**Background**

Crate-filling lines for drinks and food need a palletizing robot arm that takes a whole layer of open crates from a conveyor and sets it on a pallet. Lifting single crates by hand or machine can't keep up with several lines. Robot and gripper come as one unit, to be bolted to the floor.

**Goals**

- Carry 450 kg at the tool flange, gripper included, out to 3.18 m from the slewing axis.
- At a radius of 2.0 m, bring the flange to any height from 1.0 to 3.0 m above the floor.
- Serve stations all round, through a full circle, and turn the load 270° either way.
- Slew at 75°/s or more, and turn the load at 140°/s or more.
- Keep the load level throughout.
- Grip eight open crates of 400 × 300 mm, 90 kg in all. They arrive loose within 1,260 × 840 mm and leave as a layer of 1,200 × 800 mm.
- Lift the layer at 0.5 g, and keep it in the same place in the gripper during a full-speed swing.
- If current or air fails, hold both arm and layer. A fitter must be able to release each joint by itself.

**Constraints**

- 400 units a year.
- The unit stands on at most 1.4 × 1.4 m of floor.
- The whole unit weighs at most 4,000 kg.
- Gears, motors, plugs and electronics are protected to IP67, as the hall is hosed down.
- The tool flange follows ISO 9409-1-200-6-M12, so that other grippers fit.
- A separate cabinet supplies 400 V drive power and 24 V; the hall supplies air at 6 bar.

---

**1. What the load asks of the joints**

Three cases settle most sizes:

- **Lower arm right forward.** The payload hangs from the elbow: 450 × 9.81 × 1.28 m = 5.7 kN m at the shoulder. With arms, wrist and links I estimate 13.4 kN m.
- **Upper arm level.** The payload asks 450 × 9.81 × 1.35 m = 6.0 kN m.
- **Slewing at full reach.** The payload's inertia is 450 × 3.18² = 4,550 kg m².

**2. Four driven joints, with links to keep the load level**

Crates only move, lift and turn about a vertical axis, so four driven axes are enough. A powered wrist pivot would have to hold 450 × 9.81 × 0.29 m = 1.3 kN m. That takes another motor and reducer of at least the wrist's size, 32 kg or more at the tip. Two levelling parallelograms do it without a drive. Their levers never fall below 174 mm, so neither loop reaches dead centre.

The arms are 1,280 and 1,350 mm. With 160° between them they span 2,590 mm; offsets of 300 at the shoulder and 290 at the wrist make 3,180.

**3. The upper arm's motor stays at the shoulder**

A motor and reducer at the elbow would weigh about 102 kg and add 1.3 kN m to axis 2. Instead, the right shoulder drive turns a 500 mm crank, and a rod pulls the upper arm's tail.

**4. A weight for one arm, springs for the other**

A cast steel counterweight of about 300 kg on the crank roughly balances the empty upper arm and wrist. Axis 3 then holds little more than the payload.

The lower arm could have a weight too. To give 7.3 kN m at 0.7 m it would need 1,060 kg, and the unit would pass 4.1 t. A spring cylinder of about 110 kg does the same work. Two nested springs pull with 11 kN when the arm is upright and 26 kN right forward, at a lever of 0.28 m. Axis 2 is left with at most 6.3 kN m.

**5. Torque, axis by axis**

| Axis | Asked | Motor × ratio × 0.85 | Drive, rated / peak |
|---|---|---|---|
| 1 | swing only | 32 × 274.6 × 0.85 = 7.5 kN m | 7 / 17.5 |
| 2 | 6.3 kN m held | 32 × 268.7 × 0.85 = 7.3 | 7 / 17.5 |
| 3 | about 6.0 held | 7.3 | 7 / 17.5 |
| 4 | swing only | 9 × 125 × 0.85 = 0.96 | 0.95 / 2.85 |

Three equal motors simplify spares. Eighteen M16 screws carry each shoulder output by friction: 18 × 103 kN × 0.15 × 0.095 m = 26 kN m. The reducers' own bearings carry the arms. A floating ball bearing between lower arm and crank steadies both.

**6. A full circle, with cables through its middle**

The waist reducer is hollow, so its motor stands 204 mm aside and drives it through a 22-tooth pinion and a 114-tooth wheel. Cables pass through a tube of 96 mm bore, clear of the oil.

A fixed post and lug would end the travel short of 360°. Here the post swings a dog over first, and the dog then meets one of two lugs.

The harness twists 180° over 400 mm, or 450° a metre. A multicore cable won't last there, so power runs in loose PTFE cores and signals in thin screened pairs.

**7. Hollow iron castings, steel shafts**

At 400 a year, patterns and cores suit these shapes. Base, frame, arms, crank, link, rods and wrist are ductile iron, mostly with 1.5 to 3° of draft. The arms are hollow boxes with walls of 18 and 16 mm, which resist a swing's torsion and house the harness.

One 80 mm shaft of 42CrMo4 runs through the elbow and carries the cylinder's eye outside the fork. The pull bends it with 26 kN × 0.155 m = 4.0 kN m, or 80 MPa. A ground spacer sets its bearings' preload.

**8. A pedestal puts the shoulder at mid-height**

On the floor, the arm can't bring the flange to 3.0 m at a radius of 2.0 m: the wrist would lie 2,830 mm from the shoulder, beyond the span of 2,590. A 1,500 mm pedestal lifts the shoulder to 2,297 mm. The wrist pivot works from 1,258 to 3,258, so the shoulder stands near its middle. Legs of 200 × 200 × 8 box stand on plates that reach 1,240 mm across.

**9. Two jaws decide where the layer sits**

Jaws squeeze the crates from four sides. With equal cylinders all round, the layer would float: a swing pushes it with 90 × 1.48² × 3.18 = 630 N. So two jaws have 63 mm cylinders that close onto their own stops, and 50 mm cylinders push the layer against them. The stops keep 1,380 and 690 N in hand.

At a friction of 0.4 the squeeze holds 2,830 N; lifting asks 90 × 14.7 = 1,320 N. Ball guides take each jaw's tilting moment.

**10. When current or air fails**

Spring brakes of 48 N m hold 48 × 268.7 = 12.9 kN m at each shoulder drive. Four sealed buttons on the base release the brakes one by one. In a power cut they are dead, so the cabinet needs a 24 V battery of 7 Ah for the brakes' supply, which isn't in the model yet. One brake draws 1.1 A, which the battery would give for about 6 hours. The release line must hang on the mains supply alone and drop with it, so that the brakes close. The valves spring back to clamp, and a check valve shuts the air into each cylinder.

**How the pieces are made**

- *Sand cast, then machined:* the iron pieces above, gear covers and rod eye; counterweight and cylinder head in steel; motor covers in aluminium.
- *Turned, with fits ground:* shafts, pins, elbow sleeves and stop post.
- *Hobbed and induction hardened:* pinion and wheel.
- *Sawn and welded:* pedestal in S235, gripper frame in 6061-T6. The robot's lands and the carriages' seats are milled after welding.
- *Laser cut:* jaws, cheeks, hangers, the base's covers and stop dog.
- *Die cut:* gaskets, jaw pads and wiper.
- *Bought:* motors, reducers, bearings, seals, dampers, cylinders, guides, valve island and connectors.

**Assembly and service**

1. Join waist reducer and frame, and set them on the base; bolt the base to the pedestal.
2. Join lower arm and crank, hoist them between the cheeks, and push in the shoulder reducers from outside.
3. Hang the upper arm, pin the drive rod, and bolt on the counterweight.
4. Build the wrist on the bench and hang it; add link and levelling rods.
5. Hang the spring cylinder, with two jack screws holding its springs. They serve again when it comes off.
6. Fit gripper, boards, harness and covers; fill with oil and calibrate with the gauge holes.

Motors come off from outside. Before motor 2 or 3 does, or its brake is released by button, the arms must be slung, as springs and counterweight balance them only in part. The board cover opens without disturbing the connectors.

**Check against the brief**

- **450 kg at 3.18 m:** held within the rated torques. In motion, estimates for axis 2 run from 17.4 to 21.7 kN m against a peak of 17.5. To be tested; until then the controller must reckon each move by the upper estimate, and limit axis 2's acceleration so far that this, too, comes down to 17.5. Where 6.3 are held, 11.2 of 15.4 kN m are left to speed up the arm, or 0.73 of the acceleration. That lengthens the cycle. Whether it then keeps up with several lines, and the torque's root mean square stays within 7, must be worked out; the buyer is still to name the crate rate.
- **Flange 1.0 to 3.0 m high at 2.0 m:** met, with axis 2 at 4 to 76° and axis 3 at 14 to 83°, within their ranges.
- **Full circle:** met, ±180°.
- **Load turned 270° either way:** met at the joint, ±300°. The gripper's conduit bends tightly over that range; its bend radius is to be worked out and its life tested.
- **Speeds:** 85 and 160°/s, where 75 and 140 are asked, take 3,890 and 3,330 of the motors' 4,000 rpm; met.
- **Level load:** met by the links.
- **Loose layer:** met; the jaws open to 1,330 × 870 mm, against 1,260 × 840.
- **Lift at 0.5 g:** met at a friction of 0.4, with 2,830 N against 1,320. Wet crates may give less: to be measured, with rougher pads if they slip.
- **Fixed place in a swing:** to be tested. The end stop's 690 N exceed the layer's 630 N, but the end jaws, about 10 kg each, add some 140 N. Friction at the side jaws must carry the rest, and the push of braking. That sum is due before release; if it fails, the end datum cylinder must grow.
- **Failure of current or air:** arm and layer are held by design; to be tested.
- **Single release:** met with the 24 V on; missed in a power cut until the cabinet has its battery.
- **Feet:** met, 1,240 mm square.
- **Mass:** met, 3,230 kg estimated.
- **IP67:** to be tested. Motors, valve island, cylinder sensors and round plugs are specified without a rating; their orders must ask for IP67.
- **Flange and supplies:** met, six M12 on 200 mm; 400 V, 24 V and 6 bar.
- **400 a year:** processes suit it; to be proved on the first batch.

Known weak spots:

- The lower arm's foot and fork come close to their fatigue limit if axis 1 swings at peak torque. The first arm gets strain gauges. Until they show a safe margin, the controller must hold axis 1 to 12 of its 17.5 kN m; the model still allows all of them. A swing then strains foot and fork 12 / 17.5 = 0.69 times as much, and takes 1.5 times as long to start and stop.
- The springs see about 700 and 730 MPa with the lower arm right forward; their maker must confirm the life.
- The waist gears' flanks are hardened but not ground.
- Only the controller keeps the gripper off the robot's own base. Its zones must be set for this gripper and tried before release.

design.py (build123d, millimetres) builds the pieces and their assembly, and ends with product, the parts list, where each made piece names the folder of its shop programs. Its other words: bodies: what moves as one, the first standing still; joins: how the copies of a body hold; joints: a tree, each at 0 in the pose drawn; stops: copies that meet at the end of a range; loops: pins that close a linkage; couples: gears, screws, belts and cables; followers: pushed along until they touch; springs: their two ends; order: each copy with the way it comes from, and how far; show: about six seconds of the product at work; stands: false if it is held, hung or bolted down; mounted: what a wall, door or bench holds; pushed: stays until it is moved on; carries: the load of its use; yearly: how many are made in a year; spec: the ratings, loads, sizes and flows of such a product; drives: what moves each axis; tools: tool points with their payload; unit: two parts of one bought reducer or screw; harnesses: wires and cables with their ends, holds and runs, cut to length. Part 1 of 5:

FILE: design.py
"""Four-axis palletizing robot, 450 kg at 3.18 m, on its pedestal, with a gripper for a layer of crates."""
import math
from bisect import bisect
from collections import namedtuple
from functools import cache
from itertools import accumulate

from build123d import *


# The base and the gripper are drawn with Z up. The frame and the links are drawn from the side: X forward (or along the link), Y up, Z to the robot's right.
PX, NX, PY, NY, PZ, NZ = (1, 0, 0), (-1, 0, 0), (0, 1, 0), (0, -1, 0), (0, 0, 1), (0, 0, -1)
SIDES = (-1, 1)
# A seat is a faced pad, a bore or both: its middle, the way it looks, its steps (diameter, depth), and the pad's diameter.
Seat = namedtuple("Seat", "at out steps pad", defaults=(0,))
# Holes of one kind ("tap", "drill" or "ream"), with a counterbore (diameter, depth) if they have one; jig: made on the radial drill, whose point has 118 degrees, not 140.
Holes = namedtuple("Holes", "kind d depth out points sunk jig", defaults=(None, False))
PITCH = {3: 0.5, 4: 0.7, 5: 0.8, 6: 1, 8: 1.25, 10: 1.5, 12: 1.75, 16: 2, 20: 1.5, 24: 3}  # M20 is the oil plugs' fine thread


def polar(radius, angle):
    return radius * math.cos(math.radians(angle)), radius * math.sin(math.radians(angle))


def bolt_circle(d, count, at=(0, 0, 0), upright=False, first=None):
    """Evenly spaced points about Z, or about Y if upright; the first lies half a step from X unless its angle is given."""
    spots = [polar(d / 2, (180 / count if first is None else first) + 360 * k / count) for k in range(count)]
    return [(at[0] + u, at[1], at[2] - v) if upright else (at[0] + u, at[1] + v, at[2]) for u, v in spots]


def gauge_holes(out, *points):
    """Each axis has a reamed hole on both sides of its joint. At the axis's zero the two look forward, and take the pins of the calibration gauge."""
    return Holes("ream", 8, 10, out, list(points), jig=True)


# ---- Axes and pose
SHOULDER_X, SHOULDER_Y = 300, 800
LOWER_ARM, UPPER_ARM, CRANK = 1280, 1350, 500
FLANGE_X, FLANGE_Y = 290, -258
REAR_PIN, FRONT_PIN = (-430, 160), (450, 430)  # short sides of the two levelling loops
SPRING_PIN, SPRING_Z = 284, -295  # the spring cylinder's pin above the shoulder, and its plane
AXIS_1, AXIS_2, AXIS_3, AXIS_4 = 35, 43, 56, -35
RANGES = {1: (-180, 180), 2: (-42, 85), 3: (-20, 120), 4: (-300, 300)}
FOLD = 70  # the most that the controller lets axes 2 and 3 differ

# ---- General
DRAFT, LEAD_IN, PLAY, GRIP = 1.5, 0.5, 0.04, 0.05  # PLAY comes off a sliding spigot, GRIP goes onto a pressed one
PILOT_PLAY, SEAT_GRIP, REAM_STOCK = 0.03, 0.03, 0.15  # off the pilots of reducers, covers and motors, H7/h6, so a motor stands within 0.05 of its reducer's axis; off a bearing's seat, N7; left for the reamer
WAIST_PLAY = 0.2  # off the waist reducer's pilots: it carries its own input, and the spur stage's backlash takes this up
JOURNAL_PLAY, SHIM = 0.03, 0.5  # off the ground bearing journals, f6; shims, picked in steps of 0.05, preload the wrist's taper rollers and fill the gap between the elbow's sleeves and its fork
CORD, CORD_ROOM, LIP_GRIP = 3, 2.4, 2.4  # O-rings, and the depth that they are squeezed to; a seal's lip is this much under its shaft
GASKET, GASKET_ROOM = 1.5, 1.2  # flat gaskets, and the gap that they are squeezed to
LIP_LEAD, PRESS_LEAD = (1.7, 3), (0.5, 1.5)  # cones that lead a step through a seal's lip or into a press fit: how deep, how long

# ---- Motors: width, corner cut, length of case and cover, spigot, bolt circle, screw, shaft and its length, terminal box
Motor = namedtuple("Motor", "width corner case cover spigot circle screw shaft reach box")
MAIN_MOTOR = Motor(165, 40, 210, 40, 130, 200, 12, 32, 58, 12)
WRIST_MOTOR = Motor(130, 40, 150, 25, 110, 145, 8, 22, 45, 62)  # flange and shaft
MOTOR_FLANGE, MOTOR_PILOT = 16, 11  # 7 mm of the pilot bear, beyond the O-ring and the lead-ins
MOTOR_NOSE, MOTOR_SEAL = -5, 6  # the face inside the pilot, and the width of the lip seal in it, which keeps the gear's oil from winding and brake

# ---- Reducers: output, case, flange, where the flange begins and ends, length, circle and count of case screws and of output screws
Reducer = namedtuple("Reducer", "output case flange seat top length case_circle case_count case_screw circle count screw")
MAIN_GEAR = Reducer(250, 304, 360, 102, 130, 140, 334, 18, 12, 190, 18, 16)
WRIST_GEAR = Reducer(160, 200, 246, 14, 36, 90, 224, 12, 8, 100, 12, 12)
# With screws of class 12.9, at a friction of 0.15, a shoulder output carries 26 kN m and the wrist's 4.9: 1.5 and 1.7 times their peak
# The output's pilot alone centres the tool flange. One dowel clocks it, in a radial slot that takes up the scatter of the dowel's distance from the axis
FLANGE_DOWEL, FLANGE_DOWEL_AT = (10, 20), (36, 0)
DOWEL_SLOT = (FLANGE_DOWEL[0] + 2, FLANGE_DOWEL[0] + PLAY)  # length, width
GEAR_FACE = 120  # the shoulder reducers' outputs, each side of the middle
WAIST_D, WAIST_FOOT, WAIST_PILOT, WAIST_CIRCLE, WAIST_COUNT, WAIST_SEAT = 574, 290, 500, 542, 24, 346
HUB_D, HUB_PILOT, HUB_CIRCLE, HUB_COUNT = 484, 260, 340, 16  # screws
MODULE, PINION_TEETH, WHEEL_TEETH, BACKLASH = 3, 22, 114, 0.15  # off each wheel's teeth, which covers their movement in hardening, as no machine here grinds flanks
WHEEL_Y, WHEEL_WIDTH, WHEEL_BORE, WHEEL_CIRCLE = 393, 24, 124, 152  # the peak torque presses the flanks with 810 MPa; induction hardened, they bear 1150
PINION_LENGTH, PINION_WIDTH, PINION_HUB = 54, 28, 50
TUBE_D, TUBE_BORE, TUBE_FLANGE, TUBE_LENGTH, TUBE_RIM, TUBE_TRACK = 108, 96, 150, 214, 6, 30

# ---- Bearings: bore, outside, width
ELBOW_BEARING, PIVOT_BEARING, ROD_BEARING, SUPPORT_BEARING = (80, 125, 29), (50, 90, 21.75), (50, 90, 28), (100, 150, 24)
ELBOW_BORE, PIVOT_BORE, EYE_BORE, SUPPORT_BORE = (size[1] - SEAT_GRIP for size in (ELBOW_BEARING, PIVOT_BEARING, ROD_BEARING, SUPPORT_BEARING))
COLLAR, SEAL_WIDTH, ELBOW_SEAL = 62, 10, 12  # pin shoulders and seal tracks beside 50 mm bearings
EYE_R, EYE_WIDTH, EYE_LIP, EYE_GAP, CIRCLIP = 60, 64, 5, 5, (93.5, 3.15)  # groove to DIN 472

# ---- End stops, 1 to 2 degrees past each range, renewed after a crash at speed. The drives' peak torque puts 53 kN on axis 1's post and axis 3's pin (340 MPa)
# Axis 1 turns a full circle: a post under the frame swings a dog on the base over, until the dog lies against one of two lugs
STOP_POST_X, STOP_POST_D, STOP_POST_LOW, STOP_POST_SEAT, STOP_POST_BOSS = 330, 70, 206, (64, 80), 490
STOP_RING = (40, 70, 32)  # the polyurethane ring on the post and on the crank's stop pin: bore, outside, width
DOG_PIVOT, DOG_LENGTH, DOG_WIDTH, DOG_THICK, DOG_WASHER, DOG_SWING, DOG_LUG_AT, DOG_LUG_R = (-490, 0, 204), 190, 60, 25, 3, 28, 125, 35
DOG_SHOULDER, DOG_PLAY = 40, 1.4  # its screw stands in a counterbore. The dog lies on its washer, and the end play takes up the scatter of the rolled and painted plate
DOG_SUNK = DOG_SHOULDER - DOG_WASHER - DOG_THICK - DOG_PLAY
DOG_CUTS = dict(pivot=Holes("drill", 20.25, DOG_THICK, PZ, [(0, 0, DOG_THICK)]))

# ---- Base
BASE_REAR, BASE_PAD, BASE_FOOT, BASE_BOX, BASE_TOP, BOLT_SEAT = -700, 8, 110, 200, 240, 72
BASE_OUTLINE = [(380, 190, 60), (270, 314, 60), (-190, 340, 60), (-340, 300, 50), (-340, -300, 50), (-190, -340, 60), (270, -314, 60), (380, -190, 60)]
BOX_HALF, BOX_FRONT, SOLE, SOLE_R = 374, -320, ((290, 312), (-200, 340)), 42
BASE_BOLTS = [(x, s * y) for x, y in ((270, 308), (205, 312), (-125, 330), (-190, 334)) for s in SIDES]
BASE_DOWELS = [(40, s * 335) for s in SIDES]
BASE_SLOT = (22, 20 + PLAY, 24)  # the first dowel locates the base; the second clocks it, in a slot that takes up the scatter of their distance: length, width, depth
PLATE_SCREWS = [(y, z) for y in (-265, -78, 88, 116, 271) for z in (20, 178)]
TRAY, TRAY_Z, TRAY_THICK, TRAY_SCREWS = (-680, -510, 126, 320), 30, 6, [(-650, 248), (-550, 248)]
MULLION, MULLION_DEEP, BONDED_SEAL = (84, 120), 18, (6.2, 11, 1)  # the bar behind the seam of the rear plates; the seal under each tray screw
TIE_BRIDGE, TIE_BAR = (-248, -188), 14  # reaches over the floor's opening, under the harness that is tied to it: from x to x; its bar's thickness
EARTH_SCREW, EARTH_WASHER = (-650, -250, TRAY_Z), 0.7
BULKHEAD, TRANSIT_D, TRANSIT_Z, TRANSIT_BORE = (-420, -395), 50, 68, 26  # the wall that seals the connector box off from the drained cable way
# The brake release buttons lie sunk in the box's roof; the last one's hole lets a driver reach the earth screw
BUTTONS, BUTTON_SUNK, BOX_ROOF = [(EARTH_SCREW[0], EARTH_SCREW[1] + 40 * k, BASE_BOX) for k in (3, 2, 1, 0)], 10, 32
BASE_CUTS = dict(
    hub=Seat((0, 0, BASE_TOP), PZ, ((HUB_PILOT, 8),), 490),
    floor=Seat((0, 0, BASE_PAD), NZ, ((510, 2),)),
    **{f"washer {k + 1}": Seat((x, y, BOLT_SEAT + 2), PZ, ((48, 2),)) for k, (x, y) in enumerate(BASE_BOLTS)},
    bolts=Holes("drill", 25, BOLT_SEAT + 2, PZ, [(x, y, BOLT_SEAT + 2) for x, y in BASE_BOLTS], jig=True),
    dowel=Holes("ream", 20, 22, NZ, [(*BASE_DOWELS[0], 0)], jig=True),
    hub_screws=Holes("drill", 17.5, 46, NZ, bolt_circle(HUB_CIRCLE, HUB_COUNT, (0, 0, BASE_TOP - 46)), (28, 2), jig=True),
    floor_screws=Holes("tap", 6, 10, NZ, bolt_circle(486, 6, (0, 0, BASE_PAD + 2))),
    plate_screws=Holes("tap", 6, 14, NX, [(BASE_REAR, y, z) for y, z in PLATE_SCREWS]),
    tray=Holes("drill", 6.6, 23, NZ, [(x, y, BASE_PAD) for x, y in TRAY_SCREWS], (12, 8)),
    earth=Holes("tap through", 6, TRAY_Z - BASE_PAD, NZ, [(*EARTH_SCREW[:2], BASE_PAD)]),
    buttons=Holes("drill", 16.5, BOX_ROOF, PZ, BUTTONS, (28, BUTTON_SUNK), jig=True),
    transit=Holes("drill", TRANSIT_D, BULKHEAD[1] - BULKHEAD[0], NX, [(BULKHEAD[0], 0, TRANSIT_Z)], jig=True),
    dog=Seat(DOG_PIVOT, PZ, (), 56),
    dog_screw=Holes("tap", 16, DOG_SUNK + 26, PZ, [DOG_PIVOT], (20, DOG_SUNK), jig=True),
    gauge=gauge_holes(PX, (245, 40, 222)))

# ---- Frame
DECK_LOW, DECK_TOP, DECK_PAD, DECK_R = 388, 448, 452, 325
GATE_PAD = 2 - DECK_R  # a flat where the gate is milled off
CHEEK_IN, CHEEK_OUT, CHEEK_R, HORN_FACE, LUG_FACE = 132, 280, 240, 290, SPRING_Z + EYE_GAP + EYE_LIP + ROD_BEARING[2] // 2
HORN = (SHOULDER_X + REAR_PIN[0], SHOULDER_Y + REAR_PIN[1])
LUG = (SHOULDER_X, SHOULDER_Y + SPRING_PIN)
MOTOR_1_X, MOTOR_1_LEFT = polar(MODULE * (PINION_TEETH + WHEEL_TEETH) / 2, 125)
MOTOR_1 = (MOTOR_1_X, DECK_PAD, -MOTOR_1_LEFT)
COVER_D, COVER_PILOT, COVER_CIRCLE, COVER_COUNT, COVER_RIM, COVER_HIGH, COVER_SPIGOT = 436, 364, 400, 16, 14, 40, 8
PIN_BOSS, PIN_SEAT = 54, ((50, 42), (17.5, 54))  # the boss that a link pin is pressed into
DECK_CLIPS = dict(left=(30, 478, -135), right=(30, 478, 135), arm=(150, 478, -2))  # screws of the clips
# A damper on the deck catches the crank at axis 3's upper end, before the counterweight reaches the base
DAMPER_AT, DAMPER, DECK_PLUG = (-180, DECK_PAD, 20), (125, 70, 12), (-108, DECK_TOP, -24)
# Axis 2 ends on two large dampers, which a bridge between the cheeks carries: the lower arm lies down on the front one, and its toe meets the steel cap of the rear one.
# At levers of 195 and 230 the peak torque presses them with 90 and 76 kN, 7 MPa. At half their height, 9 to 10 degrees on, the rear one has taken 1.8 kJ and the harder front one 4; the loaded arm brings 1.7 at top speed
FRONT_STOP, REAR_STOP, ARM_DAMPER, DAMPER_CAP = (495, 545, 0), (315, 570, -103), (125, 70, 16), 15
BRIDGE, BUTTRESS, SHELF, SHELF_RIM = [(400, 430, 6), (416, 430, 6), (452, 536, 6), (426, 536, 6)], 32, 28, 10
# At axis 3's lower end a pin on the crank meets a nose on the right cheek
CRANK_STOP, CRANK_STOP_COLLAR, NOSE_R = (-325, -48), 16, 14
NOSE = Vector(SHOULDER_X, SHOULDER_Y) + (Vector(CRANK_STOP) + Vector(CRANK_STOP).normalized().rotate(Axis.Z, -90) * (STOP_RING[1] / 2 + NOSE_R)).rotate(Axis.Z, -RANGES[3][1] - 1)
# The fork-lift pockets rest on a rubber buffer at each side of the deck
REST_ANGLE, REST_R = 125, 345
REST_BUFFER, SIDE_BUFFER = (polar(REST_R, REST_ANGLE)[0], DECK_LOW, polar(REST_R, REST_ANGLE)[1]), (225, 442, -322)
CHEEK_LEDGE, CHEEK_PAD = [(72, 700, 4), (56, 696, 4), (68, 644, 3)], (58, 562, 600, -252, -208)  # on the left cheek's back; the pad's face, then from y to y and from z to z
GAUGE_Z, GAUGE_FLOOR, GAUGE_POCKET = 205, SHOULDER_X + CHEEK_R - 12, (56, 60, 14)  # each cheek's gauge hole lies in a pocket
RIM_HOLES = [(180, 412), (-78, 412)]  # for the fork-lift pockets
FRAME_CUTS = dict(
    waist=Seat((0, DECK_LOW, 0), NY, ((WAIST_PILOT + 8, CORD_ROOM), (WAIST_PILOT, 8)), WAIST_D + 4),
    waist_screws=Holes("tap", 12, 26, NY, bolt_circle(WAIST_CIRCLE, WAIST_COUNT, (0, DECK_LOW, 0), True)),
    post=Seat((STOP_POST_X, DECK_LOW, 0), NY, (STOP_POST_SEAT,), STOP_POST_D + 10),
    tube=Seat((0, DECK_PAD, 0), PY, ((TUBE_D + 8, CORD_ROOM), (TUBE_D, 30)), TUBE_FLANGE + 4),
    tube_screws=Holes("tap", 6, 12, PY, bolt_circle(134, 4, (0, DECK_PAD, 0), True)),
    post_screw=Holes("drill", 17.5, STOP_POST_BOSS - DECK_LOW - STOP_POST_SEAT[1], PY, [(STOP_POST_X, STOP_POST_BOSS, 0)], (28, 2), jig=True),
    filler=Holes("tap through", 20, 25, PY, [DECK_PLUG], (32, 2), jig=True),
    motor=Seat(MOTOR_1, PY, ((MAIN_MOTOR.spigot + 8, CORD_ROOM), (MAIN_MOTOR.spigot, MOTOR_PILOT + 1), (84, 30)), 230),
    motor_screws=Holes("tap", 12, 17, PY, bolt_circle(MAIN_MOTOR.circle, 4, MOTOR_1, True)),
    clips=Holes("tap", 6, 14, PY, list(DECK_CLIPS.values()), jig=True),
    damper=Holes("tap", DAMPER[2], 15, PY, [DAMPER_AT], jig=True),
    front_damper=Holes("tap", ARM_DAMPER[2], 22, PY, [FRONT_STOP], jig=True),
    rear_damper=Holes("tap", ARM_DAMPER[2], 22, NX, [REAR_STOP], jig=True),
    rest_buffer=Holes("tap", 10, 14, NY, [REST_BUFFER]),
    side_buffer=Holes("tap", 10, 14, NZ, [SIDE_BUFFER]),
    bracket=Holes("tap", 8, 12, NX, [(63.5, 610, -258)], jig=True),  # for a customer's cable bracket
    gauge=gauge_holes(PX, (412, 404, -40), *((GAUGE_FLOOR, SHOULDER_Y, s * GAUGE_Z) for s in SIDES)),
    horn=Seat((*HORN, HORN_FACE), PZ, PIN_SEAT, 96),
    lug=Seat((*LUG, LUG_FACE), NZ, PIN_SEAT, 84))
for side, name in zip(SIDES, ("left", "right")):
    middle = (SHOULDER_X, SHOULDER_Y, side * CHEEK_OUT)
    sunk = CHEEK_OUT - GEAR_FACE - MAIN_GEAR.seat
    FRAME_CUTS[name] = Seat(middle, (0, 0, side), ((COVER_PILOT + 8, CORD_ROOM), (COVER_PILOT, sunk), (MAIN_GEAR.case + 8, sunk + CORD_ROOM), (MAIN_GEAR.case, sunk + 34)), COVER_D)
    FRAME_CUTS[name + " rim"] = Holes("tap", 16, 38, (0, 0, side), [(x, y, side * 322) for x, y in RIM_HOLES], (24, 12), jig=True)
    FRAME_CUTS[name + " cover"] = Holes("tap", 10, 20, (0, 0, side), bolt_circle(COVER_CIRCLE, COVER_COUNT, middle))
    FRAME_CUTS[name + " case"] = Holes("tap", 12, 20, (0, 0, side), bolt_circle(MAIN_GEAR.case_circle, MAIN_GEAR.case_count, (*middle[:2], side * (CHEEK_OUT - sunk))))  # blind, as they lie in the oil

# ---- Lower arm: rows are x, front, rear, left, right, fullness, parting
LOWER_ROWS = [(-40, -150, 108, -100, 100, 4, 0), (120, -190, 100, -110, 110, 4, 0), (280, -205, 72, -118, 118, 4, 0), (450, -202, 44, -130, 130, 4, 0), (700, -188, 38, -142, 142, 4, 0),
              (950, -168, 52, -154, 154, 4.5, 0), (1100, -135, 70, -160, 160, 5, 0), (1220, -92, 76, -160, 160, 6, 0)]
LOWER_WALL, FOOT_R, FOOT_RIGHT, FORK_IN, FORK_OUT, FORK_R = 18, 152, 55, 112, 168, 88
ELBOW_STEP, ELBOW_FLANGE, ELBOW_CIRCLE, ELBOW_RIM, ELBOW_SUNK, ELBOW_DEEP = 95, 150, 124, 20, 9, 43
# The foot is a closed box, which leads the side load of a swing to the reducer on its left and to the support bearing on its right
MOUTH_LEFT, MOUTH_RIGHT, MOUTH_END, MOUTH_R = -72, FOOT_RIGHT - 37, 10, 30  # the cable mouth, between the reducer's plate and the bearing's ring
CRANK_STEP, SUPPORT_RING, ROD_GROOVE = [(0, 0, 204), (236, 100, 44)], [(0, 0, 108), (96, 80, 10)], 88
FOOT_WEBS = [[(-30, 80, 10), (200, 80, 10), (100, 110, 10), (-30, 110, 10)], [(-30, -112, 10), (-30, -190, 10), (200, -192, 10)]]  # rear and front
FORK_ROOT = 18  # the radius between the fork's ears and its floor, where a swing's torsion passes into the box
LOWER_POSTS, POST_BOSS = [(330, -50, 122), (860, -70, 150)], 26
# The toe is drawn about the shoulder as it stands when its flat face meets the rear damper
TOE_FACE, TOE_Z = REAR_STOP[0] - ARM_DAMPER[1] - DAMPER_CAP - SHOULDER_X, (-86, -121)
TOE = [(-122, -12, 24), (-150, -142, 34), (TOE_FACE - 12, REAR_STOP[1] - SHOULDER_Y - 6, 12), (TOE_FACE - 24, -80, 24)]
# Two dampers on the arm's back stop the drive loop from folding: one way the crank's ear and the counterweight meet both, the other way the upper arm's tail meets the upper one, half a degree past FOLD.
# The falling arm presses them with 12 kN at most, the peak torque with 37 kN (8 MPa); the loop's links stay clear of each other for OVERRUN degrees
FOLD_DAMPER, FOLD_LEVER, FOLD_PAD, FOLD_Z, OVERRUN = (80, 50, 12), 470, 52, 76, 3
FOLD_STOPS = [(FOLD_LEVER, FOLD_PAD, FOLD_Z), (LOWER_ARM - FOLD_LEVER, FOLD_PAD + 2, -FOLD_Z)]
LOWER_CUTS = dict(
    gear=Seat((0, 0, -GEAR_FACE - 5), NZ, ((MAIN_GEAR.output, 5),), 2 * FOOT_R - 12),
    gear_screws=Holes("tap", 16, 30, NZ, bolt_circle(MAIN_GEAR.circle, MAIN_GEAR.count, (0, 0, -GEAR_FACE)), jig=True),
    support=Seat((0, 0, FOOT_RIGHT), PZ, ((SUPPORT_BORE, SUPPORT_BEARING[2] + 1), (136, 38))),
    gauge=gauge_holes(NY, (0, -155.5, -98)),
    **{f"damper {k + 1}": Holes("tap", FOLD_DAMPER[2], 17, (0, *polar(1, math.copysign(DRAFT, at[2]))), [at], jig=True) for k, at in enumerate(FOLD_STOPS)},
    posts=Holes("tap through", 16, 32, PZ, LOWER_POSTS, (30, 3), jig=True))
for side, name in zip(SIDES, ("left", "right")):
    LOWER_CUTS[name] = Seat((LOWER_ARM, 0, side * FORK_OUT), (0, 0, side), ((ELBOW_STEP, FORK_OUT - FORK_IN + 1),), ELBOW_FLANGE + 4)
    LOWER_CUTS[name + " screws"] = Holes("tap", 12, 28, (0, 0, side), bolt_circle(ELBOW_CIRCLE, 6, LOWER_CUTS[name].at))

# ---- Upper arm: rows are x, underside, top, left, right, fullness, parting
UPPER_ROWS = [(-510, -40, 52, -96, 96, 6, 0), (-400, -22, 112, -100, 100, 6, 0), (-290, -10, 182, -102, 102, 6, 0), (-170, -10, 290, -102, 102, 6, 0), (-60, -10, 322, -102, 102, 6, 0),
              (100, 22, 322, -102, 102, 6, 0), (300, 62, 300, -100, 100, 5, 0), (600, 52, 256, -96, 96, 4.5, 0), (900, 20, 205, -90, 90, 4, 0), (1180, -28, 130, -82, 82, 4, 0), (1340, -62, 66, -76, 76, 4, 0)]
UPPER_WALL, ELBOW_HUB, ELBOW_HUB_R, TIP_HUB, TIP_R, TAIL_HALF, EAR_R = 16, 107, 88, 83, 72, 104, 64
ROD_FORK, ROD_PIN_SEAT = 42, 62  # half the gap of the drive rod's forks, and where the pin's head bears
UPPER_POSTS = [(330, 200, -100), (740, 160, -93)]
UPPER_HOLES = [(-290, 115, -102), (-110, 115, -102), (358, 155, -99.5), (710, 110, -94)]  # for customers' brackets
UPPER_CUTS = dict(posts=Holes("tap through", 16, 32, NZ, UPPER_POSTS, (30, 3), jig=True), brackets=Holes("tap through", 10, UPPER_WALL + 4, NZ, UPPER_HOLES, jig=True))
for side, name in zip(SIDES, ("left", "right")):
    UPPER_CUTS[name + " elbow"] = Seat((0, 0, side * ELBOW_HUB), (0, 0, side), ((ELBOW_BORE, ELBOW_DEEP),), 2 * ELBOW_HUB_R - 12)
    UPPER_CUTS[name + " tip"] = Seat((UPPER_ARM, 0, side * TIP_HUB), (0, 0, side), ((PIVOT_BORE, 35),), 2 * TIP_R - 14)
    UPPER_CUTS[name + " tail"] = Seat((-CRANK, 0, side * TAIL_HALF), (0, 0, side), ((90, TAIL_HALF - ROD_PIN_SEAT), (COLLAR, TAIL_HALF - ROD_FORK + 1)), 2 * EAR_R - 16)

# ---- Crank and counterweight
CRANK_HUB_R, CRANK_IN, CRANK_LEFT, CRANK_RIGHT, STEM_RIGHT, WEIGHT_SEAT, STEM_FLANGE = 190, 62, -80, 116, 170, -700, 34
JOURNAL_SEAT, JOURNAL_FLANGE = 112, 130
WEIGHT_SCREWS = [(y, s * 82) for y in (86, 122) for s in SIDES]
CRANK_PARTING, STEM_TIP, STEM_KNEE, STEM_BACK, STEM_RAMP = 20, (-720, 10, 48), (-440, -92, 30), 253.5, (-560, -440)  # STEM_BACK: the way that the face between tip and knee looks
STEM_BAND = [(-420, -22, 6), (-452, -84, 6), (-394, -110, 6), (-362, -54, 6)]  # raised, across the stem's left face
STEM_HOLES = [tuple(Vector(STEM_KNEE[:2]) + Vector(STEM_KNEE[2] - abs(z - CRANK_PARTING) * math.tan(math.radians(DRAFT)), -along, z).rotate(Axis.Z, STEM_BACK))
              for along, z in ((250, 88), (180, 88), (180, -48), (72, 28), (12, -48))]  # for customers' brackets
CRANK_CUTS = dict(
    brackets=Holes("tap", 10, 14, (*polar(1, STEM_BACK), 0), STEM_HOLES, jig=True),
    stop=Seat((*CRANK_STOP, GEAR_FACE), PZ, ((STOP_RING[0], 43),), 56),
    gauge=gauge_holes(PX, (CRANK_HUB_R, 0, CRANK_IN + 28)),
    gear=Seat((0, 0, GEAR_FACE + 5), PZ, ((MAIN_GEAR.output, 5), (JOURNAL_FLANGE + 1, 15), (JOURNAL_SEAT, GEAR_FACE + 6 - CRANK_IN)), 290),
    gear_screws=Holes("tap", 16, 30, PZ, bolt_circle(MAIN_GEAR.circle, MAIN_GEAR.count, (0, 0, GEAR_FACE)), jig=True),
    left=Seat((-CRANK, 0, CRANK_LEFT), NZ, ((90, -CRANK_LEFT - ROD_PIN_SEAT), (COLLAR, 1 - CRANK_LEFT - ROD_FORK)), 2 * EAR_R - 16),
    right=Seat((-CRANK, 0, CRANK_RIGHT + 4), PZ, ((90, CRANK_RIGHT + 4 - ROD_PIN_SEAT), (COLLAR, CRANK_RIGHT + 5 - ROD_FORK))),
    weight_screws=Holes("drill", 17.5, STEM_FLANGE, NX, [(WEIGHT_SEAT, y, z) for y, z in WEIGHT_SCREWS], jig=True))
# The counterweight's sections: distance from the middle, then its corners: inner top, outer top, outer bottom, inner bottom
WEIGHT_SECTIONS = [(0, (-632, 146), (-958, 156), (-934, -178), (-782, -236)), (110, (-638, 138), (-942, 148), (-925, -183), (-785, -235)),
                   (220, (-660, 84), (-893, 112), (-896, -195), (-789, -234)), (322, (-694, -4), (-822, 50), (-848, -213), (-793, -233))]
WEIGHT_SLOT = (-35, 3, -66, 66)  # holds the core
WEIGHT_CUTS = dict(screws=Holes("tap", 16, 32, PX, [(WEIGHT_SEAT, y, z) for y, z in WEIGHT_SCREWS], jig=True))

# ---- Triangular link and rods
LINK_IN, LINK_OUT, LINK_HUB_R, LINK_SUNK = 194, 346, 76, 58
LINK_MID = HORN_FACE - PIN_BOSS // 2
POST_FACE = HORN_FACE - PIN_BOSS - 2 * EYE_GAP - EYE_WIDTH
LINK_CUTS = dict(
    inner=Seat((0, 0, LINK_IN), NZ, ((PIVOT_BORE, 35),), 2 * LINK_HUB_R - 24),
    outer=Seat((0, 0, LINK_OUT), PZ, ((PIVOT_BORE, LINK_SUNK),), 2 * LINK_HUB_R - 24),
    rear=Seat((*REAR_PIN, HORN_FACE), PZ, PIN_SEAT, 96),
    front=Seat((*FRONT_PIN, HORN_FACE - PIN_BOSS), NZ, PIN_SEAT, 96))
LEVEL_ROD_D, LEVEL_NECK_D, LEVEL_NECK, LOWER_ROD_OUT = 46, 56, 190, 24  # the lower rod stands out on long pins, and the counterweight passes inside it
EYE_STEPS = ((EYE_BORE, EYE_WIDTH - EYE_LIP), (80, EYE_WIDTH + 1))
DRIVE_EYE = 72
DRIVE_EYE_STEPS = ((EYE_BORE, (DRIVE_EYE + ROD_BEARING[2]) / 2), (80, DRIVE_EYE + 1))
DRIVE_ROD_CUTS = {x: Seat((x, 0, DRIVE_EYE / 2), PZ, DRIVE_EYE_STEPS, 2 * EYE_R - 10) for x in (0, LOWER_ARM)}
LOWER_ROD_CUTS = {x: Seat((x, 0, EYE_WIDTH / 2), PZ, EYE_STEPS, 2 * EYE_R - 10) for x in (0, LOWER_ARM)}
UPPER_ROD_CUTS = {x: Seat((x, 0, s * EYE_WIDTH / 2), (0, 0, s), EYE_STEPS, 2 * EYE_R - 10) for x, s in zip((0, UPPER_ARM), SIDES)}

# ---- Wrist
WRIST_IN, WRIST_OUT, WRIST_EAR, DRUM_R, DRUM_LOW, DRUM_TOP = 88, 162, 62, 158, -190, -95
WRIST_FLANGE, WRIST_CIRCLE, WRIST_RIM = 116, 90, 14
TOOL_D, TOOL_THICK, TOOL_CIRCLE, TOOL_RECESS, TOOL_SUNK = 250, 32, 200, 125, 21  # ISO 9409-1-200-6-M12; 9 mm of the recess stay free over the screw heads
WRIST_POST, WRIST_CLIP = (396, 115, POST_FACE - 8), (520, 400, POST_FACE - PIN_BOSS)
WRIST_CUTS = dict(
    gear=Seat((FLANGE_X, DRUM_LOW, 0), NY, ((WRIST_GEAR.case + 8, CORD_ROOM), (WRIST_GEAR.case, 28)), 256),
    gear_screws=Holes("tap", 8, 16, NY, bolt_circle(WRIST_GEAR.case_circle, WRIST_GEAR.case_count, (FLANGE_X, DRUM_LOW, 0), True)),
    motor=Seat((FLANGE_X, DRUM_TOP, 0), PY, ((WRIST_MOTOR.spigot + 8, CORD_ROOM), (WRIST_MOTOR.spigot, 24)), 168),
    motor_screws=Holes("tap", 8, 14, PY, bolt_circle(WRIST_MOTOR.circle, 4, (FLANGE_X, DRUM_TOP, 0), True)),
    posts=Holes("tap through", 16, PIN_BOSS - 8, PZ, [WRIST_POST], (30, 26), jig=True),
    clip=Holes("tap", 6, 14, NZ, [WRIST_CLIP], jig=True),
    filler=Holes("tap through", 20, 24, PY, [(FLANGE_X + 104, DRUM_TOP - 4, 0)], (32, 2), jig=True),
    drain=Holes("tap through", 20, 38, NZ, [(FLANGE_X, DRUM_LOW + 44, -DRUM_R)], (32, 5), jig=True),
    gauge=gauge_holes(PX, (FLANGE_X + DRUM_R, DRUM_LOW + 52, 0)),
    lifting=Holes("tap", 16, 22, NZ, [(52, -64, 18 - WRIST_OUT)], jig=True),  # for a lifting eye, and plugged
    post=Seat((*FRONT_PIN, POST_FACE), PZ, PIN_SEAT, 96))
for side, name in zip(SIDES, ("left", "right")):
    WRIST_CUTS[name] = Seat((0, 0, side * WRIST_OUT), (0, 0, side), ((COLLAR, WRIST_OUT - WRIST_IN + 1),), WRIST_FLANGE)
    WRIST_CUTS[name + " screws"] = Holes("tap", 8, 22, (0, 0, side), bolt_circle(WRIST_CIRCLE, 4, WRIST_CUTS[name].at))

# ---- Spring cylinder, measured along it from the elbow
SPRING_SPAN = math.sqrt(LOWER_ARM ** 2 + SPRING_PIN ** 2 - 2 * LOWER_ARM * SPRING_PIN * math.cos(math.radians(AXIS_2)))
SPRING_LEAN = math.degrees(math.asin(SPRING_PIN * math.sin(math.radians(AXIS_2)) / SPRING_SPAN))
CAN_D, CAN_WALL, CAN_START, CAN_END, CAN_FLOOR, CAN_SPIGOT = 219, 6, 110, 917, 14, 8
CAN_BORE = 207.8  # honed
PISTON_ROD_D, PISTON_FROM_PIN, PISTON_D, PISTON_THICK = 40, 850, CAN_BORE - 2, 20
ROD_GROUND = PISTON_ROD_D - 0.08  # under its chrome, which brings the rod to f7 for the bush's H7
PISTON_VENTS = (10, 64, 4)  # let the air pass to and from the closed room under the head: diameter, circle, count
GUIDE_RING = (CAN_BORE - 5.2, -15, -5)  # its groove in the piston: the 2.5 strip has 0.2 of play in the tube, and lies 1.6 deep behind a gap of 1
HEAD_SPIGOT = CAN_BORE - 0.3  # machined, with its shoulder
GUIDE_BORE, GUIDE_D, GUIDE_LENGTH, GUIDE_SEAT, GUIDE_GRIP, GUIDE_SPIGOT = 80, 110, 315, 84, 0.15, 24  # the tube that keeps the inner spring from buckling, 28 clear of the end with the front damper at half height; either end fits the piston
GUIDE_GROOVE = (83, 12, 18)  # in the piston's spigot: diameter, from z to z. A bead in the tube snaps into it, and holds when the warm acetal has lost its grip
# Two M16 x 200 jack screws through the head push the piston out, and hold the springs while the eye is tightened and the cylinder is hung or taken off
JACK_HOLES = Holes("tap through", 16, 42, NX, [(54, s * 76, 0) for s in SIDES], jig=True)
EYE_SHANK, EYE_MID = 95, EYE_LIP + (ROD_BEARING[2] - EYE_WIDTH) / 2
CAN_EYE = Seat((0, 0, EYE_MID - EYE_WIDTH / 2), NZ, EYE_STEPS, 2 * EYE_R - 10)
ROD_EYE_CUTS = dict(eye=CAN_EYE, shank=Seat((-EYE_SHANK, 0, 0), NX, (), 50), rod=Holes("tap", 24, 35, NX, [(-EYE_SHANK, 0, 0)]))
SPRING_FITTED = round(CAN_END - CAN_SPIGOT - SPRING_SPAN + PISTON_FROM_PIN, 2)
# The springs pull 11 kN with the lower arm upright and 26 kN right forward. Of the 13.4 kN m on axis 2 they leave its drive 6.3 at most
OUTER_SPRING, INNER_SPRING = (202, 23, 15.5, 980), (150, 18, 20.5, 955)  # outside, wire, active coils, free length

# ---- Pedestal
PEDESTAL_HIGH, PEDESTAL_WIDE, LEG, RAIL, BOX_WALL, TOP_PLATE, MID_RAIL = 1500, 1080, 200, 150, 8, 30, 710
FOOT_PLATE, FOOT_THICK, TOP_HOLE = 360, 20, 540
LEG_AT, LEG_LENGTH, RAIL_LENGTH = (PEDESTAL_WIDE - LEG) / 2, PEDESTAL_HIGH - TOP_PLATE - FOOT_THICK, PEDESTAL_WIDE - 2 * LEG
LAND, LAND_Z = (-252, 342, 260, 392), TOP_PLATE - 3  # the two lands under the robot's soles, milled and drilled after welding
TOP_CUTS = dict(bolts=Holes("tap through", 24, LAND_Z, PZ, [(x, y, LAND_Z) for x, y in BASE_BOLTS]), dowels=Holes("ream", 20, 15, PZ, [(x, y, LAND_Z) for x, y in BASE_DOWELS], jig=True))

# ---- Rear plates, seen from behind, and boards
REAR_THICK, FLOOR_THICK, PLATE_SEAM = 5, 2, -sum(MULLION) / 2
# The plates are screwed down on spacers, and squeeze a gasket of closed-cell EPDM foam by a third. Its 0.06 MPa lift their free ends by 0.4, which leaves 27%
FOAM, FOAM_ROOM, SPACER_D = 6, 4, 10
SOCKETS = dict(signal=(196, 60, 25), customer=(28, 72, 12), air=(28, 46, 14))  # across, up, hole
POWER_AT, POWER_WINDOW, HOOD, HOUSING_HIGH, HOOD_HIGH, GLAND_HIGH = (133, 90), (35, 82), (43, 94), 29, 70, 26  # heavy-duty connector, size 16 B
POWER_CUTS = dict(screws=Holes("tap through", 4, REAR_THICK, PZ, [(POWER_AT[0] + a * 16, POWER_AT[1] + b * 51.5, REAR_THICK) for a in SIDES for b in SIDES]))
MEASURING_BOARD, BRAKE_BOARD, BOARD_THICK, BOARD_EDGE, STANDOFF = (160, 110), (130, 60), 1.6, 5, 10
BOARD_AT = {MEASURING_BOARD: (-595, 183), BRAKE_BOARD: (-600, 288)}
CELL_AT, CELL_RIVETS = (0, -43), [(2.75, 6), (49.25, -6)]  # the cell holder on the measuring board, and its holes

# ---- Gripper, from the face of the tool flange
# It takes a layer of 1200 x 800: eight crates of 400 x 300, each of which touches a side jaw. The jaws open to 1330 x 870, as drawn, and shut to 1185 x 785
# The far and the right jaw are its datum: their cylinders of 63 bore (1870 N at 6 bar) close first, and stay on their stops. Those of 50 bore (1178 N) push the layer against them,
# and leave the stops 1380 and 690 N, more than the 630 N of a swing. At a friction of 0.4 the squeeze holds 2830 N, twice what 90 kg ask when lifted at 0.5 g
LAYER = (1200, 800)
ADAPTER, ADAPTER_THICK, BEAM, BEAM_AT, BEAM_LENGTH, STUB_LENGTH, GRIP_PLATE, CAP_THICK = 380, 20, (80, 120, 6), 160, 1660, 390, 12, 8
CENTRING, CENTRING_PLAY = 8, 0.16  # how far the centring ring enters the adapter plate and the tool flange, and what comes off it, d8
BEAM_LOW = -ADAPTER_THICK - BEAM[1]
STUB_END = BEAM_AT + BEAM[0] / 2 + STUB_LENGTH
RAM_ROD, RAM_HEAD, RAM_FOOT, RAM_Z, RAM_GAP, CHECK_BLOCK, FITTING = 20, 16, 14, -365, 15, 18, 14  # RAM_GAP: behind the open jaw
# A cylinder to ISO 21287: bore, width, its length less the stroke, the pitch of its screws, and its force at 6 bar
Ram = namedtuple("Ram", "bore wide shut pitch force")
CLAMP_RAM, DATUM_RAM = Ram(50, 65, 45, 46.5, 1178), Ram(63, 76, 49, 56.5, 1870)
# A jaw: its back from the middle when open, stroke, the plate that its cylinders stand on, their places, the hangers' place, length, lower and upper edge, half an ear, its cheeks' height, the guides' level, its pads, its cylinder and that one's name
Jaw = namedtuple("Jaw", "kind back stroke mount rams hanger length low high ear cheek guide pads ram cylinder")
SIDE_JAW = Jaw("Side", 458, 50, 35, (-360, 360), 185, 1060, -548, -438, 60, 106, -472, (-390, 0, 390), CLAMP_RAM, "Side cylinder")
END_JAW = Jaw("End", 688, 80, 15, (0,), 126, 600, -610, -500, 200, 170, RAM_Z - 7, (-150, 150), CLAMP_RAM, "End cylinder")
JAW_THICK, PAD_THICK, PAD = 15, 8, (260, 90, 5)
END_DATUM, SIDE_DATUM = (jaw._replace(stroke=jaw.back - JAW_THICK - PAD_THICK - size // 2, ram=DATUM_RAM, cylinder=f"{jaw.kind} datum cylinder") for jaw, size in zip((END_JAW, SIDE_JAW), LAYER))
# Each jaw runs on two size 25 ball guides, which take its moment: 151 N m on a side guide and 112 on an end guide, of 570 that they bear
GUIDE_RAIL, CARRIAGE, CARRIAGE_AT, CHEEK_TOP = (220, 23, 22), (104, 48, 40), 88, 32  # length, width, height; the carriage's middle behind the open jaw
RAIL_SCREWS, CARRIAGE_SCREWS = [(22 + 60 * k, 0) for k in range(4)], [(CARRIAGE_AT + a * 25, b * 17.5) for a in SIDES for b in SIDES]

# The carriages' seats are milled into hangers and gussets once the frame is welded, each with a shoulder. The rails lie against a shoulder in the cheeks, whose milled edges stand in seats in the jaw's back
HANGER_THICK, CHEEK_THICK, CHEEK_WEB, JAW_SEAT = 15, 20, 15, 1
ISLAND, ISLAND_AT = (210, 70, 66), (-505, -BEAM_AT, -ADAPTER_THICK)
ISLAND_SCREWS, CONDUIT_CLIP = [(-97, 0), (97, 0)], (-275, -BEAM[0] / 2, 40)
HOSE_CLIPS = (-280, -60, 560)


# ======== Modelling helpers
def link_section(x, y0, y1, z0, z1, n, mid, slope):
    """The outline across X at x: y0 to y1 wide at height mid, z0 to z1 high. n: 2 an ellipse, 3 full, 6 nearly square; (above, below) if they differ. Both halves lean in from mid by slope, the draft."""
    y, half, edges = (y0 + y1) / 2, (y1 - y0) / 2, []
    for high, power in zip((z1 - mid, z0 - mid), n if isinstance(n, tuple) else (n, n)):
        lean = min(slope * abs(high), 0.6 * half)
        turns = [k * math.pi / 400 for k in range(401)]
        rise = [abs(math.sin(t)) ** (2 / power) if 0 < k < 400 else 0 for k, t in enumerate(turns)]
        fine = [Vector(x, y + (half - lean * r) * math.copysign(abs(math.cos(t)) ** (2 / power), math.cos(t)), mid + high * r) for t, r in zip(turns, rise)]
        run = [0, *accumulate((b - a).length for a, b in zip(fine, fine[1:]))]
        spots = [(bisect(run, s := run[-1] * k / 12) - 1, s) for k in range(1, 12)]
        points = [fine[0], *(fine[i] + (fine[i + 1] - fine[i]) * ((s - run[i]) / (run[i + 1] - run[i])) for i, s in spots), fine[-1]]
        ways = [Vector(0, -lean, way * high).normalized() * (run[-1] / 12) for way in (1, -1)]
        edges.append(Edge.make_spline(points, ways, parameters=list(range(13)), scale=False))
    return Wire(edges)


def even(rows):
    """Rows at even steps, on curves that pass through the given ones and never overshoot them: a loft through uneven sections bulges."""
    flat = [(*r[:5], *(r[5] if isinstance(r[5], tuple) else (r[5], r[5])), r[6]) for r in rows]
    steps = [math.hypot(b[0] - a[0], max(abs(v - u) for u, v in zip(a[1:5], b[1:5]))) for a, b in zip(flat, flat[1:])]
    rates = [[(v - u) / h for u, v in zip(a, b)] for a, b, h in zip(flat, flat[1:], steps)]
    slopes = [rates[0], *([2 * p * q / (p + q) if p * q > 0 else 0 for p, q in zip(a, b)] for a, b in zip(rates, rates[1:])), rates[-1]]
    out, count = [], 24
    for i in range(count):
        s, k = i * sum(steps) / (count - 1), 0
        while k < len(steps) - 1 and s > steps[k]:
            s, k = s - steps[k], k + 1
        t, h = s / steps[k], steps[k]
        r = [(1 + 2 * t) * (1 - t) ** 2 * a + t * (1 - t) ** 2 * h * p + t * t * (3 - 2 * t) * b + t * t * (t - 1) * h * q for a, b, p, q in zip(flat[k], flat[k + 1], slopes[k], slopes[k + 1])]
        out.append((*r[:5], (r[5], r[6]), r[7]))
    return out


def body(rows, wall=0):
    """A smooth solid along X through rows (x, y0, y1, z0, z1, n, mid), cut square at both ends. With wall: the room inside it."""
    if wall:
        near = [(rows[max(k - 1, 0)], rows[min(k + 1, len(rows) - 1)]) for k in range(len(rows))]
        rows = [(r[0], *(r[i] + wall * math.hypot(1, (b[i] - a[i]) / (b[0] - a[0])) * (1 if i % 2 else -1) for i in range(1, 5)), *r[5:]) for r, (a, b) in zip(rows, near)]
    return Solid.make_loft([link_section(*r, math.tan(math.radians(DRAFT + 0.5))) for r in even(rows)])


def belt(circles, z=0, inset=0):
    """An outline drawn anticlockwise round circles (x, y, radius); a negative radius is a hollow corner."""
    circles = [(Vector(x, y, z), r - inset) for x, y, r in circles]
    if len(circles) == 1:
        return Wire([Edge.make_circle(circles[0][1], Plane(circles[0][0]))])
    pairs = list(zip(circles, circles[1:] + circles[:1]))
    normals = [math.atan2((b - a).Y, (b - a).X) - math.acos((ra - rb) / (b - a).length) for (a, ra), (b, rb) in pairs]
    edges = []
    for ((a, ra), (b, rb)), now, after in zip(pairs, normals, normals[1:] + normals[:1]):
        sweep = (after - now) % math.tau - math.tau * (rb < 0)
        assert abs(sweep) < 5, f"corner at {b} turns the other way"
        start, half, end = (Vector(math.cos(t), math.sin(t)) for t in (now, now + sweep / 2, after))
        edges += [Edge.make_line(a + start * ra, b + start * rb), Edge.make_three_point_arc(b + start * rb, b + half * rb, b + end * rb)]
    return Wire(edges)


def oblong(x0, x1, y0, y1, r):
    return [(x1 - r, y1 - r, r), (x0 + r, y1 - r, r), (x0 + r, y0 + r, r), (x1 - r, y0 + r, r)]


def prism(circles, z0, z1):
    return Solid.extrude(Face(belt(circles, z0)), (0, 0, z1 - z0))


def slab(circles, parting, *faces, edge=0, draft=DRAFT):
    """A cast plate or boss: widest at the parting, drafted toward its face or faces, with rounded edges there."""
    with BuildPart() as plate:
        for z in faces:
            add(Solid.make_loft([belt(circles, parting), belt(circles, z, abs(z - parting) * math.tan(math.radians(draft)))], ruled=True))
        if edge:
            fillet([e for z in faces for e in plate.edges().filter_by_position(Axis.Z, z - 0.01, z + 0.01)], edge)
    return plate.part


def block(x0, x1, y0, y1, z0, z1):
    return Solid.make_box(abs(x1 - x0), abs(y1 - y0), abs(z1 - z0), Plane((min(x0, x1), min(y0, y1), min(z0, z1))))


def turned(profile):
    """A solid of revolution about Z through corners (diameter, z) or (diameter, z, fillet radius)."""
    with BuildPart() as piece:
        with BuildSketch(Plane.XZ) as half:
            with BuildLine():
                Polyline([(c[0] / 2, c[1]) for c in profile], close=True)
            make_face()
            for d, z, radius in (c for c in profile if len(c) > 2):
                fillet(half.vertices().sort_by_distance((d / 2, z, 0))[0], radius)
        revolve(axis=Axis.Z)
    return piece.part


def ring(bore, d, z0, z1):
    return turned([(bore, z0), (d, z0), (d, z1), (bore, z1)])


def facing(at, out, x=None):
    """The place at a point, with Z along out."""
    return Plane(at, x_dir=x or (PY if abs(out[0]) > 0.9 else PZ if out[0] else PX), z_dir=out).location


def bore(steps, above=4):
    """The room of a stepped bore below z = 0, with a lead-in at each mouth that takes a part."""
    profile, top = [(0, above), (steps[0][0] + 2 * LEAD_IN * has_lead_in(*steps[0], 0), above)], 0
    for d, depth in steps:
        profile += [(d + 2 * LEAD_IN, -top), (d, -top - LEAD_IN)] if has_lead_in(d, depth, top) else [(d, -top)]
        profile.append((d, -depth))
        top = depth
    return turned(profile + [(0, -top)])


def has_lead_in(d, depth, top):
    return d >= 40 and depth - top > 3


def drilled(holes):
    """The room of one hole below z = 0. A blind one goes on for three pitches past its thread, or 2 mm past its dowel."""
    wide, sunk = holes.sunk or (holes.d, 0)
    profile = [(0, 4), (wide, 4), (wide, -sunk), (holes.d, -sunk)] if sunk else [(0, 0.5), (wide, 0.5)]
    if holes.kind in ("tap", "ream"):
        pilot, more = (holes.d - PITCH[holes.d], 3 * PITCH[holes.d]) if holes.kind == "tap" else (holes.d - REAM_STOCK, 2)
        step = [(holes.d, -holes.depth - more)] if holes.kind == "ream" else [(holes.d, -holes.depth), (pilot, -holes.depth)]
        return turned(profile + [*step, (pilot, -holes.depth - more), (0, -holes.depth - more - (0.3 if holes.jig else 0.182) * pilot)])
    return turned(profile + [(holes.d, -holes.depth - 0.5), (0, -holes.depth - 0.5)])


def machine(cuts):
    """Takes seats and holes out of the part that is being built."""
    for cut in cuts.values():
        if isinstance(cut, Holes):
            room = drilled(cut)
            add([facing(p, cut.out) * room for p in cut.points], mode=Mode.SUBTRACT, clean=False)
        elif cut.steps:
            add(facing(cut.at, cut.out) * bore(cut.steps), mode=Mode.SUBTRACT, clean=False)


UPRIGHT = Rot(-90, 0, 0)  # stands what is drawn in plan (X forward, Y left, Z up) in a side view


# ======== Castings: each is a skin, less its cored rooms, less its seats and holes
@cache
def base_skin(rear=BASE_REAR):
    with BuildPart() as base:
        add(slab(BASE_OUTLINE, BASE_PAD, BASE_FOOT, edge=22, draft=2))
        add(slab(oblong(BASE_REAR - 90, BOX_FRONT, -BOX_HALF, BOX_HALF, 60), BASE_PAD, BASE_BOX, edge=42, draft=2))
        add(turned([(0, 90), (660, 90), (600, 122, 60), (500, 190, 60), (492, BASE_TOP), (0, BASE_TOP)]))
        for side in SIDES:
            add(slab([(x, side * y, SOLE_R) for x, y in SOLE], BASE_PAD, 0, draft=5))
        for pair in (BASE_BOLTS[k:k + 3:2] for k in (0, 1, 4, 5)):
            add(slab([(x, y, 29) for x, y in pair], BASE_FOOT + 1, BOLT_SEAT + 2, edge=2, draft=3), mode=Mode.SUBTRACT)
        add(block(rear - 200, rear, -500, 500, -10, 300), mode=Mode.SUBTRACT)
        add(slab([(*DOG_PIVOT[:2], 29)], BASE_BOX - 5, DOG_PIVOT[2], draft=3))
        for side in SIDES:
            lug = Vector(DOG_PIVOT) + Vector(DOG_LUG_AT, side * (DOG_WIDTH / 2 + DOG_LUG_R)).rotate(Axis.Z, side * DOG_SWING)
            add(slab([(lug.X, lug.Y, DOG_LUG_R + 0.3)], BASE_BOX - 3, BASE_TOP - 4, edge=2))
    return base.part


@cache
def base_room(stock=0):
    """Connector box, the hole in its bulkhead, cable way and the space under the reducer."""
    box = [(305, BASE_BOX - BOX_ROOF - 30, 30), (-305, BASE_BOX - BOX_ROOF - 30, 30), (-323, TRAY_Z + 12, 12), (323, TRAY_Z + 12, 12)]
    arch, eye = (prism(oblong(TIE_BRIDGE[0] + inset, TIE_BRIDGE[1] - inset, BASE_PAD + 6 + inset, TRANSIT_Z - TRANSIT_BORE / 2 - inset, 4), -TIE_BAR / 2, TIE_BAR / 2) for inset in (0, TIE_BAR))
    with BuildPart() as room:
        add([Plane.YZ * prism(box, BASE_REAR - 20, BULKHEAD[0]), Plane.YZ * prism([(0, TRANSIT_Z, TRANSIT_D / 2 - stock)], *BULKHEAD), Plane.YZ * prism(box, BULKHEAD[1], BOX_FRONT - 40)])
        add(Plane.YZ * prism(oblong(-170, 170, 31, 88, 15), BOX_FRONT - 50, 405))
        add(prism(oblong(-255, 325, -268, 268, 50), 32, 86))
        add([prism(oblong(-385, -238, -338, 338, 30), 33, 85), prism(oblong(280, 412, -245, 245, 55), 33, 85)])
        add(prism(oblong(-85, 165, -355, 355, 30), 38, 84))
        add(turned([(0, -30), (456, -30), (460, BASE_PAD), (460, 34), (520, 34), (520, 110, 20), (420, BASE_TOP - 46, 10), (170, BASE_TOP - 46), (170, BASE_TOP + 3), (164, BASE_TOP + 45), (0, BASE_TOP + 45)]))
        add(slab([(*DOG_PIVOT[:2], 30)], BASE_BOX - BOX_ROOF + 2, BASE_BOX - BOX_ROOF - 18, edge=4, draft=15), mode=Mode.SUBTRACT)  # keeps the dog screw's hole blind
        add([block(BASE_REAR - 30, BASE_REAR + MULLION_DEEP, *MULLION, 0, BASE_BOX), Plane.XZ * (arch - eye)], mode=Mode.SUBTRACT)
    return room.part


def make_base():
    with BuildPart() as base:
        add(base_skin())
        add(base_room(), mode=Mode.SUBTRACT)
        machine(BASE_CUTS)
        with BuildSketch(), Locations(BASE_DOWELS[1]):
            SlotOverall(*BASE_SLOT[:2], rotation=90)
        extrude(amount=BASE_SLOT[2], mode=Mode.SUBTRACT)
    return base.part


def stop_socket():
    return UPRIGHT * slab([(STOP_POST_X, 0, 58)], DECK_LOW, STOP_POST_BOSS, edge=8)


@cache
def damper_bridge():
    """The wall between the cheeks, with a ribbed shelf under the front damper and a ribbed buttress behind the rear one."""
    (front, shelf, _), (rear, level, side), r = FRONT_STOP, REAR_STOP, ARM_DAMPER[0] / 2 + 1
    with BuildPart() as bridge:
        add(prism(BRIDGE, -CHEEK_IN - 8, CHEEK_IN + 8))
        add(UPRIGHT * prism([(front, 0, r), (BRIDGE[-1][0] + 2, r, 4), (BRIDGE[-1][0] + 2, -r, 4)], shelf - SHELF, shelf))
        add(Pos(front + r, shelf - SHELF_RIM) * Rot(0, 0, 45) * block(-40, 10, -30, 0, -r, r), mode=Mode.SUBTRACT)  # clears the upper arm's tip, with the arms folded and right down
        add(prism([(412, 402, 4), (front + r - 25, shelf - SHELF, 4), (432, shelf - SHELF, 4)], -SHELF / 2, SHELF / 2))
        add(Plane.YZ * prism([(level, side, r), (DECK_TOP - 4, side + r - 6, 6), (DECK_TOP - 4, -194, 6), (level + r - 6, -194, 6)], rear, rear + BUTTRESS))
        add(prism([(rear + 12, DECK_TOP - 4, 6), (418, DECK_TOP - 4, 6), (440, 534, 6), (rear + 12, level + r - 12, 6)], side - BUTTRESS / 2, side + BUTTRESS / 2))
    return bridge.part


@cache
def frame_skin():
    shoulder, toe = (SHOULDER_X, SHOULDER_Y, CHEEK_R), (372, DECK_LOW - 10, 50)
    with BuildPart() as frame:
        add(slab([shoulder, (112, DECK_LOW - 10, 50), toe], -CHEEK_IN, 3 - CHEEK_OUT, edge=14))
        add(slab([shoulder, (*HORN, 56), (-108, 670, -100), (50, DECK_LOW - 10, 50), toe], CHEEK_OUT - 48, CHEEK_OUT - 3, edge=14))
        add(slab([(*shoulder[:2], CHEEK_R - 3), (100, DECK_LOW - 10, 50), (*toe[:2], 47)], CHEEK_OUT - 48, CHEEK_IN, edge=8))
        add(block(-400, 600, DECK_LOW - 100, DECK_LOW, -400, 400), mode=Mode.SUBTRACT)
        add(UPRIGHT * slab([(0, 0, DECK_R), (200, -275, 45), (372, -225, 40), (372, 225, 40), (200, 275, 45)], DECK_LOW, DECK_TOP, edge=18))
        add(UPRIGHT * Rot(0, 0, -REST_ANGLE) * slab(oblong(240, 398, -50, 50, 34), DECK_LOW, DECK_TOP - 4, edge=28))  # lug for the right fork-lift pocket
        for side in SIDES:
            add(slab([(SHOULDER_X, SHOULDER_Y, COVER_D / 2 + 1)], side * (CHEEK_OUT - 10), side * CHEEK_OUT))
        add(slab([(*HORN, 50)], CHEEK_OUT - 30, HORN_FACE))
        add(slab([(*SIDE_BUFFER[:2], 32)], 12 - CHEEK_OUT, SIDE_BUFFER[2]))
        add(slab([(*LUG, 46), (LUG[0] - 50, LUG[1] - 70, 30), (LUG[0] + 50, LUG[1] - 70, 30)], LUG_FACE + PIN_BOSS, LUG_FACE, edge=3))
        for (x, y, z), r in [(MOTOR_1, 116), ((0, DECK_PAD, 0), 78), (DAMPER_AT, DAMPER[0] / 2 + 2), *((at, 14) for at in DECK_CLIPS.values())]:
            add(UPRIGHT * slab([(x, -z, r)], DECK_TOP - 25, y))
        add([stop_socket(), damper_bridge()])
        add([prism(CHEEK_LEDGE, 17 - CHEEK_OUT, -CHEEK_IN - 2), Plane.YZ * slab(oblong(*CHEEK_PAD[1:], 6), CHEEK_PAD[0] + 10, CHEEK_PAD[0], draft=15)])
        add(slab([(NOSE.X, NOSE.Y, NOSE_R), (410, 980, 12), (505, 870, 12)], CHEEK_IN + 54, CHEEK_IN + 2, edge=4))
    return frame.part


@cache
def frame_rooms():
    """The hollow inner sides of the cheeks, and the room of the spur stage under the deck."""
    with BuildPart() as rooms:
        for side, heel in zip(SIDES, (110, 98)):
            hollow = [(SHOULDER_X, SHOULDER_Y, 216), (heel, 479, 30), (390, 479, 30)]
            pocket = [(446, 616, 12), (SHOULDER_X, SHOULDER_Y, -214), (96, 684, 12), (heel + 1, 480, 29), (389, 480, 29)]
            add(slab(hollow, side * (CHEEK_IN - 5), side * (GEAR_FACE + MAIN_GEAR.seat - 32), edge=8))
            add(slab(pocket, side * (CHEEK_IN - 4), side * (CHEEK_OUT - 30), edge=8))
            add(Pos(0, SHOULDER_Y, side * GAUGE_Z) * (Plane.YZ * slab(centred(*GAUGE_POCKET), SHOULDER_X + CHEEK_R, GAUGE_FLOOR, edge=3, draft=15)))
        add(prism([(*LUG, EYE_R + 4)], LUG_FACE, LUG_FACE - 12))
        add(slab([(36, 973, 14), (-56, 968, 14), (-88, 885, 14), (12, 750, 14)], CHEEK_OUT - 50, CHEEK_OUT - 36, edge=6, draft=15))  # the horn's sunk panel
        add(slab([(*HORN, 24)], CHEEK_OUT - 60, HORN_FACE - PIN_BOSS))
        add(UPRIGHT * turned([(0, DECK_LOW - 4), (WAIST_PILOT - 6, DECK_LOW - 4), (WAIST_PILOT - 8, DECK_PAD - 32), (WAIST_PILOT - 16, DECK_PAD - 28), (0, DECK_PAD - 28)]).rotate(Axis.Z, 90))
        add(UPRIGHT * slab([(374, 215, 18), (212, 256, 22), (0, 0, -298), (212, -256, 22), (374, -215, 18)], DECK_LOW - 4, DECK_PAD - 30, edge=5))
        add(damper_bridge(), mode=Mode.SUBTRACT)
        add([stop_socket(), block(STOP_POST_X, 400, DECK_LOW, DECK_TOP, -40, 40), Pos(STOP_POST_X, 0) * UPRIGHT * ring(0, 90, DECK_LOW - 5, DECK_LOW)], mode=Mode.SUBTRACT)
    return rooms.part


def make_frame():
    with BuildPart() as frame:
        add(frame_skin())
        add([frame_rooms(), block(-DECK_R - 1, GATE_PAD, DECK_LOW, DECK_TOP, -50, 50)], mode=Mode.SUBTRACT)
        machine(FRAME_CUTS)
    return frame.part


def post_bosses(holes):
    return [facing(p, holes.out) * slab([(0, 0, 26)], -4, -POST_BOSS, draft=20) for p in holes.points]


@cache
def lower_arm_skin():
    with BuildPart() as arm:
        add(body(LOWER_ROWS))
        add(slab([(0, 0, FOOT_R + 10)], 0, -GEAR_FACE - 5, GEAR_FACE - 5, edge=6, draft=4))
        add(slab([(LOWER_ARM, 0, FORK_R), (1120, -24, 84)], 0, -FORK_OUT + 3, FORK_OUT - 3, edge=5))
        add(slab([(LOWER_ARM, 0, FORK_R - 6)], 0, -FORK_OUT, FORK_OUT))
        add(Rot(0, 0, RANGES[2][0] - 1 - 90) * slab(TOE, *TOE_Z, edge=4))
        for x, y, z in FOLD_STOPS:
            half = FOLD_DAMPER[0] / 2 + 9
            add(slab(oblong(x - half, x + half, -10, y + FOLD_Z * math.tan(math.radians(DRAFT)), 8), 0, math.copysign(FOLD_Z + half - 5, z), math.copysign(12, -z), edge=3))
    return arm.part
